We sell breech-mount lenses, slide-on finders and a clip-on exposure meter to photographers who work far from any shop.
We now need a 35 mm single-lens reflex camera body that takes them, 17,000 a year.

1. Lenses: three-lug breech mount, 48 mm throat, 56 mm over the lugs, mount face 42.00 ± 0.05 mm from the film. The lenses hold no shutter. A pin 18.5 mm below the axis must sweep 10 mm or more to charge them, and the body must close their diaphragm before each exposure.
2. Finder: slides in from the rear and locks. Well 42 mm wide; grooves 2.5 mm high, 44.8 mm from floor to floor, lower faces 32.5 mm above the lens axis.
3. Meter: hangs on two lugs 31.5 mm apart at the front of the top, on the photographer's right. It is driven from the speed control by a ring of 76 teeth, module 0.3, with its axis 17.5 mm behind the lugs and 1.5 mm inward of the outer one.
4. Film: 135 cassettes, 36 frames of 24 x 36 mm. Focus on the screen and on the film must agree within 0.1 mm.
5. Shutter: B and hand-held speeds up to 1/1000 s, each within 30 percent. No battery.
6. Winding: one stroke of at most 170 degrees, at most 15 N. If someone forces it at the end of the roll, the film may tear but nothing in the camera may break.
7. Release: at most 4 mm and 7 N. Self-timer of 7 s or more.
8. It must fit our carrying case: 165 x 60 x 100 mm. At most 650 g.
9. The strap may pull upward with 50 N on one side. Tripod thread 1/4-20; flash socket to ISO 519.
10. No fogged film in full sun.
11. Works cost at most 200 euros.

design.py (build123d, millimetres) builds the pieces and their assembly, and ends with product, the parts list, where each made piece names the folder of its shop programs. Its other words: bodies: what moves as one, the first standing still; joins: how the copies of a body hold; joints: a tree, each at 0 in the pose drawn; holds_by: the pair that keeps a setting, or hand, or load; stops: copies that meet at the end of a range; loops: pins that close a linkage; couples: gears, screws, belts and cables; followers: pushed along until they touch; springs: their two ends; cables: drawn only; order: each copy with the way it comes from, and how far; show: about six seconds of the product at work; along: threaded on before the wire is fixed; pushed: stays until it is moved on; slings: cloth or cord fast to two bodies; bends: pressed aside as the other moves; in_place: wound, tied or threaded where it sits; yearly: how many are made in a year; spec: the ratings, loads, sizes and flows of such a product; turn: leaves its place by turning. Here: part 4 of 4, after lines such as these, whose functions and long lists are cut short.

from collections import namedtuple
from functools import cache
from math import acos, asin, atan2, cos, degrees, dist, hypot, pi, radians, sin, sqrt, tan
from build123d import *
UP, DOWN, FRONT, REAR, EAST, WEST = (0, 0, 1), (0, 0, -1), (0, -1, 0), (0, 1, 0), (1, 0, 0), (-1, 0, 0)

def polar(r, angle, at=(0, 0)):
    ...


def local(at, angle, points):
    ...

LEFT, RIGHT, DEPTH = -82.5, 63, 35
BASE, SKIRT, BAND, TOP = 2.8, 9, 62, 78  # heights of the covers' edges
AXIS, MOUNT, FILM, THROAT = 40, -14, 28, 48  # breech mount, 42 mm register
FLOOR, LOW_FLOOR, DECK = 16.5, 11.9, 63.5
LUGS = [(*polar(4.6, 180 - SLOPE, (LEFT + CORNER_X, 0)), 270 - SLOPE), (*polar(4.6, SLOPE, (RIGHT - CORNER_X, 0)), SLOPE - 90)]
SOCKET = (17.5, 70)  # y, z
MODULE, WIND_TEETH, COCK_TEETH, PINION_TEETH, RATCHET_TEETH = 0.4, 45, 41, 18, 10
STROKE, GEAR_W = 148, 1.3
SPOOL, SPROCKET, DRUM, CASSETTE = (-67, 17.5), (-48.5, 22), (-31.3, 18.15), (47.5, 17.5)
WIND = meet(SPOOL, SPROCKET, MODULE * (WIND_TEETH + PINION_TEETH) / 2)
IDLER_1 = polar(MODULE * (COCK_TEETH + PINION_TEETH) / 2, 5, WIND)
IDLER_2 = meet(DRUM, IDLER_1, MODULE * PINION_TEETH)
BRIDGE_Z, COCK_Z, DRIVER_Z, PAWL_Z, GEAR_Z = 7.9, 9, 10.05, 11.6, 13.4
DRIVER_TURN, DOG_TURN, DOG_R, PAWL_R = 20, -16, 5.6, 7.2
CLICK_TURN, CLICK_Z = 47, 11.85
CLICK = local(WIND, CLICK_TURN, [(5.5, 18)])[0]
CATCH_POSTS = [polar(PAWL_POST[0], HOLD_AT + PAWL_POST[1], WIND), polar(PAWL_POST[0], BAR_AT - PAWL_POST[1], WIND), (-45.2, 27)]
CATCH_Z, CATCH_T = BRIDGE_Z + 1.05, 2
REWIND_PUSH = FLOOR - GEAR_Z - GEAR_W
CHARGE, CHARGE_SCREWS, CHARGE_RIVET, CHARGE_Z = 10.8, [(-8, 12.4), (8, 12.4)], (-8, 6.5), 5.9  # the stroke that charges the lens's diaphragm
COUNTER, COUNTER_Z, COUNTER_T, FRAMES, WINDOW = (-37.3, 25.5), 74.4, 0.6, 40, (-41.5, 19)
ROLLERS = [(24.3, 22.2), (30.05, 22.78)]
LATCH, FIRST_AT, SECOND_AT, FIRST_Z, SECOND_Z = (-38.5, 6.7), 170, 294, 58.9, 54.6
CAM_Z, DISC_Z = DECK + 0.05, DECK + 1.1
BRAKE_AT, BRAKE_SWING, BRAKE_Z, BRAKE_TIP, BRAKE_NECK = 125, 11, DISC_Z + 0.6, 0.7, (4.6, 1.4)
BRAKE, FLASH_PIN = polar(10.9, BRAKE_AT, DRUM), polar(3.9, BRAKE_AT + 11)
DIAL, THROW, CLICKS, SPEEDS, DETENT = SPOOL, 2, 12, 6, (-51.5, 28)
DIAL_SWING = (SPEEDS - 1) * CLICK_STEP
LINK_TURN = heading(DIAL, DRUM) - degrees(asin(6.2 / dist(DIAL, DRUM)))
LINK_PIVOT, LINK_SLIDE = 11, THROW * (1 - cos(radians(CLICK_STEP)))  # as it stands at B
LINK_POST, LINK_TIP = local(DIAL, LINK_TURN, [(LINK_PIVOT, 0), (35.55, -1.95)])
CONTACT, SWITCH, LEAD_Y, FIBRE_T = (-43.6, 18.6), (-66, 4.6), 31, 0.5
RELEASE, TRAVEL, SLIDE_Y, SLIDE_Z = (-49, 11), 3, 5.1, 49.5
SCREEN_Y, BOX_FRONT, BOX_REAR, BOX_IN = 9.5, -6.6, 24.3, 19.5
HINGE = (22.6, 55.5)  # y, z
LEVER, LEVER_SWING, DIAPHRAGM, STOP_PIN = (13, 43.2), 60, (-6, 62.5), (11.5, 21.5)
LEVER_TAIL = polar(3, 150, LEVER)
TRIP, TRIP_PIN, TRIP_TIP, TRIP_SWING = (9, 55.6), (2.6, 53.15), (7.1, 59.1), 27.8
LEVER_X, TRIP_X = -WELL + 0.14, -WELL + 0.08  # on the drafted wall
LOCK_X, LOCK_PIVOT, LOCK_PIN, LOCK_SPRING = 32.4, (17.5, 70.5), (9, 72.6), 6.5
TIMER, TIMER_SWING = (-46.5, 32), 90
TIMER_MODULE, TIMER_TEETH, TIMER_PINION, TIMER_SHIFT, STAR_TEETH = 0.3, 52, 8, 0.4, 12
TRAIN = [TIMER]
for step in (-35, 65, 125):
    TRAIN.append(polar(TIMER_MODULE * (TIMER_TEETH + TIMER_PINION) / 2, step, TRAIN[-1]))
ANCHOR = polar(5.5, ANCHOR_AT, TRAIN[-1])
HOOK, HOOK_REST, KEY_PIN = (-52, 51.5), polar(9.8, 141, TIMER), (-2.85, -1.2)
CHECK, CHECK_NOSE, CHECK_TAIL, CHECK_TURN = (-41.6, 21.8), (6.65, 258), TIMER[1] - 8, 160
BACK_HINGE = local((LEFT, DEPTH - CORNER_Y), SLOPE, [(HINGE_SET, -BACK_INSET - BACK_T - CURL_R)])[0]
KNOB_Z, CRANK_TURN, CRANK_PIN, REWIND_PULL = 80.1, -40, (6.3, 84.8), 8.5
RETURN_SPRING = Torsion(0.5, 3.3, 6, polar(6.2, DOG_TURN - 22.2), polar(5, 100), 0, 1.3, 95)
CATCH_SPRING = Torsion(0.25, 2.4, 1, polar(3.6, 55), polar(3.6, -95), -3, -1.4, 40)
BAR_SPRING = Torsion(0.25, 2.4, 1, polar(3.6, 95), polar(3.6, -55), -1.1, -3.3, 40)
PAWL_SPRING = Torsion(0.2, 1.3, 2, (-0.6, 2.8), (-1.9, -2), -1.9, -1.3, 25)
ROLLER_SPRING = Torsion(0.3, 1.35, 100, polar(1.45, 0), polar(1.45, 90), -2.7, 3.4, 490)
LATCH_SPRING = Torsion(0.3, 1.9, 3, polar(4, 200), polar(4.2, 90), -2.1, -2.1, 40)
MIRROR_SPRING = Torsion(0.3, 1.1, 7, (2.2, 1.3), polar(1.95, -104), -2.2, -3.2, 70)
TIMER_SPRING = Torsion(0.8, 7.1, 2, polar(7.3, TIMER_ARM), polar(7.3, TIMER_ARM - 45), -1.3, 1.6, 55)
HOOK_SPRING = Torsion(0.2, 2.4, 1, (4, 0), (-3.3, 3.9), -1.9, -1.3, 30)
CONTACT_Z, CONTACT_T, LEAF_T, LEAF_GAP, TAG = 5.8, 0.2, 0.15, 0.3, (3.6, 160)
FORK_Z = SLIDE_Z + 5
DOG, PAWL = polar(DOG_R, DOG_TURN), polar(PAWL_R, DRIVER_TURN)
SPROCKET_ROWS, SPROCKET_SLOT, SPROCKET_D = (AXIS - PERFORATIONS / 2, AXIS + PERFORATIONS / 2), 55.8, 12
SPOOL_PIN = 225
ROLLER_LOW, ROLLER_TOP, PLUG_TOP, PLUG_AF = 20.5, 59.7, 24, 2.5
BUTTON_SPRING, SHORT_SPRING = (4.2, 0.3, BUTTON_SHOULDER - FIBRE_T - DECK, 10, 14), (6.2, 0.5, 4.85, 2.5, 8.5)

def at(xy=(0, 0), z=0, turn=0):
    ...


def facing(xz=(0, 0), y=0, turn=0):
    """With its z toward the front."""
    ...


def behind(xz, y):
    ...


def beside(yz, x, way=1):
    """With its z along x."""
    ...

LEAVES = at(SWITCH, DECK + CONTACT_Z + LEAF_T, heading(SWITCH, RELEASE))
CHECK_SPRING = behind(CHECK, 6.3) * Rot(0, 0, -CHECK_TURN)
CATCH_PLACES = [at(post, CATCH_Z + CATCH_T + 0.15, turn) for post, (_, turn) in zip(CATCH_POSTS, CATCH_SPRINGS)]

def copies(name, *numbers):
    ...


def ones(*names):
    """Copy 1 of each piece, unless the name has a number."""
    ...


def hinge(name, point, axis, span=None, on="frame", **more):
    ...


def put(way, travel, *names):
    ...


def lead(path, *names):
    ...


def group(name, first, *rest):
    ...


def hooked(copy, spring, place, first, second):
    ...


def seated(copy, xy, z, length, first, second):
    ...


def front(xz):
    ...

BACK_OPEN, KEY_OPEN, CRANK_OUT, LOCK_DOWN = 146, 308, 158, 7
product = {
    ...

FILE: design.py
    "bodies": {
        "frame": ["Chassis-1"],
        **{body: ones(*names) for body, names in {
            "back": ("Back", "Back rib-1", "Back rib-2", "Back leatherette", "Back seal", "Pressure plate", "Pressure spring"),
            "lock key": ("Lock key", "Key screw"),
            "finder lock": ("Finder lock", "Lock pin"),
            "release": ("Release button", "Release slide", "Nut", "Shoulder rivet-3", "Fibre washer-1"),
            "mirror lever": ("Mirror lever", "Pivot pin-2"),
            "mirror": ("Mirror carrier", "Mirror"),
            "trip lever": ("Trip lever", "Trip pin"),
            "diaphragm": ("Diaphragm lever",),
            "charging slide": ("Charging slide", "Stop pin", "Shoulder rivet-4"),
            "charging link": ("Charging link",),
            "dial": ("Speed dial", "Meter ring", "Dial screw", "Dial pin", "Speed cam"),
            "link": ("Speed link",),
            "trigger": ("Trigger", "Trigger screw", "Wind shaft", "Driver", "Dog", "Pawl pin", "E-clip-6"),
            "pawl": ("Pawl",),
            "holding pawl": ("Wind pawl-1",),
            "barring pawl": ("Wind pawl-2",),
            "rewind catch": ("Rewind catch",),
            "wind gear": ("Wind gear", "Ratchet"),
            "sprocket": ("Sprocket",),
            "rewind button": ("Sprocket shaft", "Film pinion-1", "Cross pin"),
            "spool": ("Spool", "Spool pin", "Spool shaft", "Film pinion-2", "Wave washer-2", "E-clip-1", "E-clip-2"),
            "counter": ("Counter dial",),
            "cocking gear": ("Cocking gear",),
            "idler 1": ("Pinion-1",),
            "idler 2": ("Pinion-2",),
            "drum shaft": ("Drum shaft", "Pinion-3", *copies("Pulley", 1, 2), *copies("Pulley screw", 1, 2), "Drum pin-1", "Trip cam", "Latch disc",
                           "Flash pin", "E-clip-3", "E-clip-4"),
            "drum": ("Drum", "Drum cap", "Drum pin-2"),
            "brake": ("Brake lever",),
            "roller 1": ("Roller-1",),
            "roller 2": ("Roller-2",),
            "plug 1": ("Roller plug-1",),
            "plug 2": ("Roller plug-2",),
            "first latch": ("First latch",),
            "second latch": ("Second latch",),
            "rewind": ("Rewind knob", "Rewind shaft", "Crank pin", "Crank washer"),
            "crank": ("Rewind crank",),
            "timer": ("Timer hub", "Timer leatherette", "Timer finger", "Timer sector"),
            "timer key": ("Timer key", "Key pin-1", "Key pin-2"),
            "timer hook": ("Timer hook",),
            "timer check": ("Timer check",),
            "timer 2": ("Timer pinion-1", "Timer wheel-1"),
            "timer 3": ("Timer pinion-2", "Timer wheel-2"),
            "star": ("Star pinion", "Star wheel", "Clutch spring"),
            "anchor": ("Anchor",),
        }.items()},
    },
    # Thread locker also holds the shoulder screws, the set screws, the nut, the knob and the screws of key and trigger; it is left unlisted
    "joins": [[*ones(a, b), kind] for kind, pairs in {
        "glue": [*((f"{name} leatherette", "Front housing") for name in ("Left", "Right", "Mount", "Left corner", "Right corner")),
                 ("Back leatherette", "Back"), ("Back seal", "Back"), ("Timer leatherette", "Timer hub"), ("Mirror", "Mirror carrier"),
                 *((name, "Mirror box") for name in ("Mirror pad", "Screen shim", "Shutter mask")), ("Screen", "Screen shim"),
                 ("Reminder disc", "Reminder ring"), ("Counter glass", "Counter bezel"),
                 ("Contact block-1", "Chassis"), ("Contact block-2", "Chassis"), ("Curtain bar-1", "First curtain"), ("Curtain bar-2", "Second curtain"),
                 *(("First curtain", name) for name in ("Pulley-1", "Pulley-2", "Roller-1")), ("Second curtain", "Drum"), ("Second curtain", "Roller-2"),
                 ("Tripod socket", "Chassis")],  # thread locker
        # On seats that are masked for plating
        "solder": [*((name, "Left cover") for name in ("Meter lug-1", "Meter lug-2", "Release collar", "Counter bezel", "Counter boss")),
                   ("Flash socket", "Right cover")],
        # Spot welds; only one foot of the bow is welded, and the other slides
        "weld": [("Pressure spring", "Back"), ("Pressure plate", "Pressure spring"), ("Back rib-1", "Back"), ("Back rib-2", "Back")],
        "stake": [*((name, "Bridge") for name in copies("Shoulder rivet", 1, 2) + copies("Pawl rivet", 1, 2, 3)), ("Shoulder rivet-3", "Release slide"),
                  ("Shoulder rivet-4", "Charging slide"), ("Strap lug-1", "Chassis"), ("Strap lug-2", "Chassis")],
        "press": [("Flash core", "Flash socket"), ("Lock pin", "Finder lock"),
                  *((name, "Chassis") for name in ("Pivot pin-1", "Hinge pin-1", "Hinge pin-2", "Brake stop")),
                  *((name, "Mirror box") for name in ("Mirror pin-1", "Mirror pin-2", "Mirror stop", "Lever post-1", "Lever post-2")),
                  ("Lever post-3", "Counter boss"), ("Lever post-4", "Front housing"), ("Pivot pin-2", "Mirror lever"), ("Trip pin", "Trip lever"),
                  ("Stop pin", "Charging slide"), ("Dial pin", "Speed dial"), ("Spool pin", "Spool"), ("Drum cap", "Drum"),
                  ("Meter ring", "Speed dial"), ("Crank pin", "Rewind knob"), ("Key pin-1", "Timer key"), ("Key pin-2", "Timer key"),
                  ("Timer sector", "Timer hub"), ("Timer wheel-1", "Timer pinion-1"), ("Timer wheel-2", "Timer pinion-2"),
                  *((post, "Front housing") for post in copies("Timer post", 1, 2, 3, 4)), ("Dog", "Driver"), ("Pawl pin", "Driver"),
                  ("Cross pin", "Sprocket shaft"), ("Film pinion-1", "Sprocket shaft"), ("Film pinion-2", "Spool shaft"), ("Pinion-3", "Drum shaft"),
                  ("Drum pin-1", "Pulley-1"), ("Drum pin-2", "Drum"), ("Flash pin", "Latch disc"),
                  ("Clutch spring", "Star pinion")],  # it is sprung on, and grips one way only
    }.items() for a, b in pairs],
    "joints": [
        hinge("lock key", (*CASSETTE, 0), UP, [0, KEY_OPEN], holds_by=ones("Key wave washer", "Lock key"), lifted=True),
        hinge("back", (*BACK_HINGE, 0), UP, [0, BACK_OPEN], after={"lock key": KEY_OPEN}, holds_by="hand"),
        hinge("finder lock", (0, *LOCK_PIVOT), EAST, [0, LOCK_DOWN]),
        {"name": "release", "type": "slide", "on": "frame", "moves": "release", "at": [*RELEASE, TOP], "axis": list(DOWN), "range": [0, TRAVEL]},
        hinge("mirror lever", (0, *LEVER), EAST, [0, LEVER_SWING + 1]),
        hinge("mirror", (0, *HINGE), WEST, [0, 50.5]),
        hinge("trip lever", (0, *TRIP), WEST, [-1, TRIP_SWING]),
        hinge("diaphragm", front(DIAPHRAGM), FRONT, [0, 8.7]),
        hinge("dial", (*DIAL, TOP), UP, [0, DIAL_SWING], holds_by=ones("Detent spring", "Speed cam")),
        {"name": "link", "type": "turn-slide", "on": "frame", "moves": "link", "at": [*polar(-1.5 * THROW, LINK_TURN, LINK_POST), DECK],
         "axis": [*polar(1, LINK_TURN), 0], "about": list(UP), "range": {"slide": [-0.1, 2 * THROW - LINK_SLIDE + 0.1], "turn": [-1, 6]}},
        hinge("trigger", (*WIND, 0), DOWN, [0, STROKE]),
        hinge("pawl", (*local(WIND, 0, [PAWL])[0], PAWL_Z), UP, [0, 12], on="trigger"),
        hinge("holding pawl", (*CATCH_POSTS[0], CATCH_Z), UP, [-0.5, 10]),
        hinge("barring pawl", (*CATCH_POSTS[1], CATCH_Z), DOWN, [-9, 1]),
        hinge("rewind catch", (*CATCH_POSTS[2], CATCH_Z), UP, [-5, 2]),
        {"name": "charging slide", "type": "slide", "on": "frame", "moves": "charging slide", "at": list(front(CHARGE_SCREWS[0])), "axis": list(WEST),
         "range": [-0.1, CHARGE + 0.1]},
        hinge("charging link", (*CHARGE_RIVET, CHARGE_Z), UP, [-1, 7], on="charging slide"),
        hinge("wind gear", (*WIND, GEAR_Z), DOWN, holds_by=ones("Click spring", "Ratchet")),
        hinge("sprocket", (*SPROCKET, AXIS), UP),
        {"name": "rewind button", "type": "slide", "on": "sprocket", "moves": "rewind button", "at": [*SPROCKET, BASE], "axis": list(UP),
         "range": [0, REWIND_PUSH]},
        hinge("spool", (*SPOOL, AXIS), UP),
        hinge("counter", (*COUNTER, COUNTER_Z), DOWN, holds_by=ones("Wave washer-1", "Counter dial")),
        hinge("cocking gear", (*WIND, COCK_Z), DOWN),
        hinge("idler 1", (*IDLER_1, COCK_Z), UP),
        hinge("idler 2", (*IDLER_2, COCK_Z), DOWN),
        hinge("drum shaft", (*DRUM, AXIS), UP),
        hinge("drum", (*DRUM, AXIS), UP),
        *[hinge(f"roller {k + 1}", (*place, AXIS), UP) for k, place in enumerate(ROLLERS)],
        *[hinge(f"plug {k}", (*place, FLOOR), UP, holds_by=ones("Lock plate", f"Roller plug-{k}")) for k, place in enumerate(ROLLERS, 1)],
        hinge("brake", (*BRAKE, BRAKE_Z), DOWN, [-1, BRAKE_SWING + 1], holds_by=ones("Fibre washer-3", "Brake lever")),
        hinge("first latch", (*LATCH, DISC_Z), UP, [-3, 5]),
        hinge("second latch", (*LATCH, SECOND_Z), DOWN, [-6, 12]),
        {"name": "rewind", "type": "turn-slide", "on": "frame", "moves": "rewind", "at": [*CASSETTE, TOP], "axis": list(UP), "range": [0, REWIND_PULL],
         "holds_by": ones("Felt ring", "Rewind shaft")},
        hinge("crank", (*polar(CRANK_PIN[0], CRANK_TURN, CASSETTE), CRANK_PIN[1]), (*polar(1, CRANK_TURN + 90), 0), [0, CRANK_OUT], on="rewind",
              holds_by=ones("Crank washer", "Rewind crank")),
        hinge("timer", front(TIMER), REAR, [0, TIMER_SWING]),
        hinge("timer key", (0, KEY_PIN[0], TIMER[1] + KEY_PIN[1]), WEST, [0, 92], on="timer", holds_by="hand"),
        hinge("timer hook", front(HOOK), REAR, [0, 5], on="release"),
        hinge("timer check", front(CHECK), FRONT, [-2, 20]),
        *[hinge(name, front(TRAIN[k + 1]), REAR if k % 2 else FRONT) for k, name in enumerate(("timer 2", "timer 3", "star"))],
        hinge("anchor", front(ANCHOR), REAR, [-10, 10]),
    ],
    "stops": [{"joint": joint, "at": value, "between": ones(a, b)} for joint, value, a, b in (
        ("release", 0, "Release button", "Release collar"), ("release", TRAVEL, "Release button", "Chassis"),
        ("trigger", 0, "Trigger", "Stop screw-1"), ("trigger", STROKE, "Trigger", "Stop screw-2"),
        ("rewind button", 0, "Cross pin", "Sprocket"), ("rewind button", REWIND_PUSH, "Film pinion-1", "Chassis"),
        ("rewind.slide", 0, "Rewind knob", "Reminder disc"), ("rewind.slide", REWIND_PULL, "Rewind shaft", "Felt ring"),
        ("timer", 0, "Timer hub", "Front housing"), ("timer", TIMER_SWING, "Timer hub", "Front housing"),
        ("dial", 0, "Dial pin", "Left cover"), ("dial", DIAL_SWING, "Dial pin", "Left cover"),
        ("finder lock", LOCK_DOWN, "Finder lock", "Chassis"), ("crank", CRANK_OUT, "Rewind crank", "Rewind knob"))],
    "couples": [{"follows": follows, "drive": drive, "ratio": ratio, "between": ones(a, b)} for follows, drive, ratio, a, b in (
        ("sprocket", "wind gear", WIND_TEETH / PINION_TEETH, "Film pinion-1", "Wind gear"),
        ("spool", "wind gear", WIND_TEETH / PINION_TEETH, "Film pinion-2", "Wind gear"),
        ("idler 1", "cocking gear", COCK_TEETH / PINION_TEETH, "Pinion-1", "Cocking gear"),
        ("idler 2", "idler 1", 1, "Pinion-2", "Pinion-1"),
        ("drum shaft", "idler 2", 1, "Pinion-3", "Pinion-2"),
        ("timer 2", "timer", TIMER_TEETH / TIMER_PINION, "Timer pinion-1", "Timer sector"),
        ("timer 3", "timer 2", TIMER_TEETH / TIMER_PINION, "Timer pinion-2", "Timer wheel-1"),
        ("star", "timer 3", TIMER_TEETH / TIMER_PINION, "Star pinion", "Timer wheel-2"))],
    "followers": [{"joint": joint, "between": ones(*between), **({"toward": way} if way else {"pushed": True})} for joint, way, *between in (
        ("mirror", -1, "Mirror carrier", "Pivot pin-2"),
        ("trip lever", -1, "Trip pin", "Mirror carrier", "Mirror box"), ("rewind catch", -1, "Rewind catch", "Sprocket shaft", "Driver"),
        ("holding pawl", -1, "Wind pawl-1", "Driver", "Cocking gear"), ("barring pawl", -1, "Wind pawl-2", "Driver", "Cocking gear"),
        ("wind gear", 0, "Ratchet", "Pawl"), ("pawl", -1, "Pawl", "Ratchet"), ("counter", 0, "Counter dial", "Sprocket shaft"),
        ("cocking gear", 0, "Cocking gear", "Dog"), ("drum", 0, "Drum pin-2", "Drum pin-1"), ("brake", 0, "Brake lever", "Flash pin"),
        ("link.slide", 0, "Speed link", "Speed cam"), ("link.turn", 1, "Speed link", "Trip cam"),
        ("first latch", -1, "First latch", "Latch disc", "Trip lever"),
        ("second latch", -1, "Second latch", "Drum cap", "Speed link", "Release slide"), ("timer hook", -1, "Timer hook", "Timer finger", "Front housing"),
        ("timer check", -1, "Timer check", "Timer hook", "Timer finger"), ("anchor", 0, "Anchor", "Star wheel"))],
    "loops": [{"between": ["diaphragm", "release"], "type": "slot", "at": [-25, BOX_FRONT - 0.5, FORK_Z], "axis": list(REAR), "along": list(EAST)},
              {"between": ["release", "mirror lever"], "type": "slot", "at": [LEVER_X - 0.55, *LEVER_TAIL], "axis": list(EAST), "along": list(REAR)},
              {"between": ["charging link", "trigger"], "at": [*polar(DOG_R, DOG_TURN, WIND), CHARGE_Z - 0.5], "axis": list(UP)}],
    # The flash leads, soldered at their ends: from the socket to the release contacts, and on to the flash contact; the return is the metal of the body
    "cables": [{"d": 0.8, "finish": "red rubber", "through": [["frame", list(point), list(way)] for point, way in lead]} for lead in (
        (((RIGHT - 3, *SOCKET), WEST), ((56.5, 24, 68), REAR), ((48, LEAD_Y, 65.5), WEST), ((25, LEAD_Y, DECK - 0.5), WEST),
         ((-24.5, LEAD_Y, DECK - 0.5), WEST), ((-27, LEAD_Y, 66), UP), ((-33, LEAD_Y, 72), WEST), ((-66, 27, 72), WEST), ((-73, 14, 72), FRONT),
         ((LEAVES * Pos(*polar(*TAG), LEAF_GAP + LEAF_T)).position, DOWN)),
        (((LEAVES * Pos(*polar(TAG[0], -TAG[1]))).position, UP), ((-65, 3.5, 73.5), EAST), ((-57, 13, 72), REAR), ((-50, 18.3, 70), EAST),
         ((CONTACT[0] - 2, CONTACT[1], DECK + CONTACT_Z + CONTACT_T / 2), EAST)))],
    "slings": [["First curtain-1", "drum shaft", "roller 1"], ["Second curtain-1", "drum", "roller 2"]],
    "bends": [ones("Detent spring-1", "Speed cam"), ones("Detent spring-2", "Speed cam"), ones("Click spring", "Ratchet"), ones("Flash contact", "Flash pin"),
              ones("Release contact-1", "Fibre washer"), ones("Release contact-2", "Fibre washer")],

    "springs": [
        seated("Button spring-1", RELEASE, DECK, BUTTON_SPRING[2], "frame", "release"),
        seated("Short spring-1", (LOCK_X + 1.25, LOCK_SPRING), DECK, SHORT_SPRING[2], "frame", "finder lock"),
        seated("Short spring-2", SPROCKET, SPROCKET_SLOT + 1, SHORT_SPRING[2], "rewind button", "frame"),
        hooked("Return spring-1", RETURN_SPRING, at(WIND, 4.35), "trigger", "frame"),
        hooked("Pawl spring-1", PAWL_SPRING, at(local(WIND, 0, [PAWL])[0], PAWL_Z + 0.95, DRIVER_TURN), "trigger", "pawl"),
        *[hooked(f"Roller spring-{k + 1}", ROLLER_SPRING, at(place, PLUG_TOP + 0.3), f"plug {k + 1}", f"roller {k + 1}") for k, place in enumerate(ROLLERS)],
        hooked("Latch spring-1", LATCH_SPRING, at(LATCH, DISC_Z + 1.2), "second latch", "first latch"),
        hooked("Mirror spring-1", MIRROR_SPRING, beside(HINGE, 18.3, -1), "frame", "mirror"),
        hooked("Timer spring-1", TIMER_SPRING, facing(TIMER, 4.75), "timer", "frame"),
        hooked("Hook spring-1", HOOK_SPRING, behind(HOOK, 6.3), "release", "timer hook"),
        hooked("Hook spring-2", HOOK_SPRING, CHECK_SPRING, "timer check", "frame"),
        hooked("Catch spring-1", CATCH_SPRING, CATCH_PLACES[0], "frame", "holding pawl"),
        hooked("Bar spring-1", BAR_SPRING, CATCH_PLACES[1], "barring pawl", "frame"),
        hooked("Catch spring-2", CATCH_SPRING, CATCH_PLACES[2], "frame", "rewind catch"),
    ],
    "spec": {"size": [150, 51, 91], "grams": 565, "mates": [["Tripod socket-1", "1/4-20"]],
             "work": [{"drive": "trigger", "by": "finger", "out": "sprocket", "travel": 360, "newtons": 25},
                      {"drive": "trigger", "by": "finger", "out": "charging slide", "travel": 10},
                      {"drive": "release", "by": "finger", "out": "mirror", "travel": 45}]},
    "order": [
        {"put": ["Chassis-1"]}, *[put((*polar(1, turn), 0), 6, f"Strap lug-{k}") for k, (_, _, turn) in enumerate(LUGS, 1)],
        group("sprocket", "Sprocket", put(UP, 10, "Short spring-2")), put(REAR, 25, "@sprocket"),
        group("sprocket shaft", "Sprocket shaft", put(DOWN, 15, "Film pinion-1")), put(DOWN, 80, "@sprocket shaft"),
        put((*polar(1, 110), 0), 20, "Cross pin"),
        group("spool", "Spool", put((*polar(1, SPOOL_PIN), 0), 6, "Spool pin"), put(UP, 5, "Wave washer-2")), put(REAR, 30, "@spool"),
        group("spool shaft", "Spool shaft", put(DOWN, 5, "Film pinion-2")), put(DOWN, 70, "@spool shaft"), put(REAR, 25, "E-clip-1", "E-clip-2"),
        group("drum", "Drum", put(DOWN, 5, "Drum pin-2"), put(UP, 5, "Drum cap")),
        group("pulley", "Pulley-1", put(UP, 5, "Drum pin-1")), *[put(FRONT, 30, name) for name in ("@drum", "@pulley", "Pulley-2")],
        group("drum shaft", "Drum shaft", put(DOWN, 5, "Pinion-3")), put(DOWN, 70, "@drum shaft"),
        put(FRONT, 20, *copies("Pulley screw", 1, 2)), lead([(0, -5, 0), (0, 0, -15)], "E-clip-3"),
        *[step for k in (1, 2) for step in (group(f"roller {k}", f"Roller plug-{k}", put(UP, 45, f"Roller spring-{k}"), put(UP, 45, f"Roller-{k}")),
                                            put(DOWN, 65, f"@roller {k}"))],
        put(DOWN, 15, "Lock plate"), put(DOWN, 15, "Screw-9"),
        lead([(-4, -1, 0), (0, -30, 0)], "Curtain bar-2"), {"put": ["Second curtain-1"], "in_place": "wound"},
        {"put": ["First curtain-1"], "in_place": "wound"}, lead([(-4, -1, 0), (0, -30, 0)], "Curtain bar-1"),

        group("driver", "Driver", put(DOWN, 10, "Dog"), put(UP, 5, "Pawl pin"), put(UP, 5, "Pawl"), put(UP, 5, "Pawl spring")),
        group("wind", "Wind shaft", put(UP, 20, "@driver"), put(UP, 10, "Ratchet"), put(UP, 10, "Wind gear"), put(FRONT, 12, "E-clip-6")),
        put(DOWN, 20, "@wind"), {**put(DOWN, 15, "Click spring"), "turn": {"at": [*CLICK, CLICK_Z], "axis": list(UP), "angle": 19}},
        put(DOWN, 15, "Screw-8"), put(DOWN, 15, "Cocking gear"),
        group("bridge", "Bridge", put(UP, 5, "Pinion-1"), put(UP, 5, "Pinion-2"), put(UP, 6, "Shoulder rivet-1", "Shoulder rivet-2"),
              put(UP, 5, "Wind pawl-1", "Wind pawl-2", "Rewind catch"), put(UP, 6, *copies("Pawl rivet", 1, 2, 3)),
              put(UP, 6, "Catch spring-1", "Catch spring-2", "Bar spring")), put(DOWN, 15, "@bridge"), put(DOWN, 10, *copies("Screw", 1, 2, 3)),

        put(UP, 15, "Trip cam"), put(UP, 15, "Speed link"), put(UP, 8, "Shoulder screw-4"),
        put(UP, 15, "Speed cam"), put(UP, 25, "Detent spring-1"), put(UP, 25, "Detent spring-2"), put(UP, 15, "Screw-7"),
        put(FRONT, 25, "First latch"), lead([(0, -2, 0), (-6, 0, 0), (0, -20, 0)], "Second latch"),
        group("latch disc", "Latch disc", put(UP, 5, "Flash pin")), put(UP, 15, "@latch disc"), put(FRONT, 20, "E-clip-4"),
        put(UP, 15, "Latch spring"), put(UP, 25, "Latch shaft"), put(FRONT, 12, "E-clip-5"),
        *[put(UP, 10, name) for name in ("Brake stop", "Fibre washer-2", "Brake lever", "Fibre washer-3", *copies("Brake washer", 1, 2, 3, 4),
                                         "Brake screw", "Contact block-1", "Flash contact", "Screw-10", "Contact block-2",
                                         "Release contact-1", "Spacer", "Release contact-2", "Nylon screw")],

        group("mirror", "Mirror carrier", put((0, -1, -1), 32, "Mirror")),
        group("mirror lever", "Mirror lever", put(EAST, 8, "Pivot pin-2")),
        group("trip lever", "Trip lever", put(EAST, 8, "Trip pin")),
        group("mirror box", "Mirror box", put(FRONT, 8, "Mirror pad"), put(REAR, 35, "@mirror"), lead([(-3, 0, 0), (0, 12, 0)], "Mirror spring"),
              put(WEST, 8, "Mirror pin-1"), put(EAST, 8, "Mirror pin-2", "Mirror stop"), put(WEST, 10, "@mirror lever"), put(WEST, 10, "@trip lever"),
              put(WEST, 8, "Lever post-1", "Lever post-2"), put(REAR, 5, "Shutter mask"), put(UP, 25, "Screen shim"), put(UP, 25, "Screen")),
        put(FRONT, 45, "@mirror box"),
        put(UP, 20, "Screen frame"), put(UP, 25, *copies("Box screw", 1, 2, 3, 4)),
        group("slide", "Release slide", put(REAR, 5, "Timer hook"), put(REAR, 6, "Shoulder rivet-3"), put(REAR, 6, "Hook spring")), put(FRONT, 25, "@slide"),
        put(UP, 20, "Button spring"), put(UP, 10, "Fibre washer-1"), put(UP, 30, "Release button"),
        lead([(0, 0, -2), (0, 0, -10), (6, 0, 0), (0, -20, 0)], "Nut"),
        group("charger", "Charging slide", put(FRONT, 6, "Stop pin"), put(DOWN, 5, "Charging link"), put(DOWN, 6, "Shoulder rivet-4")),
        put(DOWN, 25, "@charger"), put(FRONT, 15, *copies("Shoulder screw", 1, 2)), put(DOWN, 12, "Return spring"),
        put(FRONT, 8, "Diaphragm lever"), put(FRONT, 8, "Shoulder screw-3"), put(FRONT, 10, "Baffle"), put(FRONT, 8, *copies("Baffle screw", 1, 2)),
        put(UP, 15, "Short spring-1"), group("finder lock", "Finder lock", put(EAST, 16, "Lock pin")),
        lead([(5, 0, 0), (0, 0, 20)], "@finder lock"), lead([(6.1, 0, 0), (0, 0, 20)], "Pivot pin-1"),

        *[group(f"timer {k + 1}", f"Timer pinion-{k}", put(REAR, 4, f"Timer wheel-{k}")) for k in (1, 2)],
        group("timer 4", "Star pinion", put(REAR, 4, "Star wheel"), put(REAR, 4, "Clutch spring")),
        group("timer hub", "Timer hub", put(FRONT, 6, "Timer key"), put(EAST, 8, "Key pin-1"), put(WEST, 8, "Key pin-2")),
        group("front", "Front housing", put(FRONT, 5, "Mount leatherette", "Left corner leatherette", "Right corner leatherette"), put(FRONT, 8, "Mount ring"),
              put(REAR, 15, *copies("Mount screw", 1, 2, 3, 4)), put(FRONT, 10, "@timer hub"),
              put(REAR, 12, "Timer spring"), put(REAR, 10, "Timer finger"), put(REAR, 10, "Timer sector"), put(REAR, 8, "Timer check"),
              put(REAR, 8, "Lever post-4"), put(REAR, 8, "Hook spring-2"), *[put(REAR, 8, f"@timer {k}") for k in (2, 3, 4)],
              put(REAR, 8, "Anchor"), put(REAR, 8, *copies("Timer post", 1, 2, 3, 4))),
        put(FRONT, 10, *copies("Housing shim", 1, 2, 3, 4)), put(FRONT, 25, "@front"), put(FRONT, 10, *copies("Housing screw", 1, 2, 3, 4)),

        group("back", "Back", put(FRONT, 10, "Back rib-1", "Back rib-2"), put(FRONT, 10, "Pressure spring"), put(FRONT, 10, "Pressure plate"),
              put(FRONT, 12, "Back seal"), put(REAR, 12, "Back leatherette")),
        put(REAR, 20, "@back"), put(UP, 20, "Hinge pin-1"), put(DOWN, 20, "Hinge pin-2"),
        put(DOWN, 12, "Bottom cover"), put(DOWN, 8, "Base screw", "Screw-4", "Stop screw-1", "Stop screw-2", "Tripod socket"),
        group("key", "Lock key", put(UP, 5, "Key wave washer")), put(DOWN, 18, "@key"), put(UP, 75, "Key screw"),
        put(DOWN, 6, "Trigger"), put(DOWN, 6, "Trigger screw"),
        put(UP, 30, "Rewind shaft"), put(UP, 12, "Felt ring"),
        group("left cover", "Left cover", put(FRONT, 5, *copies("Meter lug", 1, 2)), put(UP, 5, "Release collar", "Counter bezel"),
              put(UP, 5, "Counter glass"), put(DOWN, 20, "Counter boss"), put(DOWN, 20, "Wave washer-1"), lead([(0, -3, 0), (0, 0, -20)], "Counter dial"),
              put(DOWN, 20, "Lever post-3")), put(UP, 30, "@left cover"), put(REAR, 8, "Screw-5", "Screw-6"),
        group("right cover", "Right cover", put(EAST, 5, "Flash socket"), put(EAST, 10, "Flash core")), put(UP, 30, "@right cover"),
        put(UP, 10, "Reminder ring"), put(UP, 10, "Rail screw-5", "Rail screw-6"), put(UP, 10, "Reminder disc"),
        group("knob", "Rewind knob", put(UP, 8, "Rewind crank"), put(UP, 8, "Crank washer"), put((*polar(1, CRANK_TURN + 90), 0), 14, "Crank pin")),
        put(UP, 10, "@knob"), put(UP, 8, "Finder rail"), put(UP, 10, *copies("Rail screw", 1, 2, 3, 4)),
        group("dial", "Speed dial", put(DOWN, 6, "Meter ring", "Dial pin")), put(UP, 12, "@dial"), put(FRONT, 12, "Dial screw"),
        put(FRONT, 12, "Left leatherette", "Right leatherette", "Timer leatherette"),
    ],
    "show": [{"move": move, "seconds": seconds} for move, seconds in (
        ({"dial": DIAL_SWING}, 0.4), ({"trigger": STROKE}, 1.3), ({"trigger": 0}, 0.4), ({"release": TRAVEL}, 0.6), ({"release": 0}, 0.3),
        ({"timer key": 90}, 0.2), ({"timer": TIMER_SWING}, 0.4), ({"release": 1.3}, 0.2), ({"timer": 75}, 0.2), ({"release": 0}, 0.1), ({"timer": 57}, 0.3),
        ({"timer": 31, "release": 2.8}, 0.4), ({"timer": 0}, 0.2), ({"release": 0, "timer key": 0, "crank": CRANK_OUT}, 0.4),
        ({"rewind.turn": -360}, 0.7))],
}
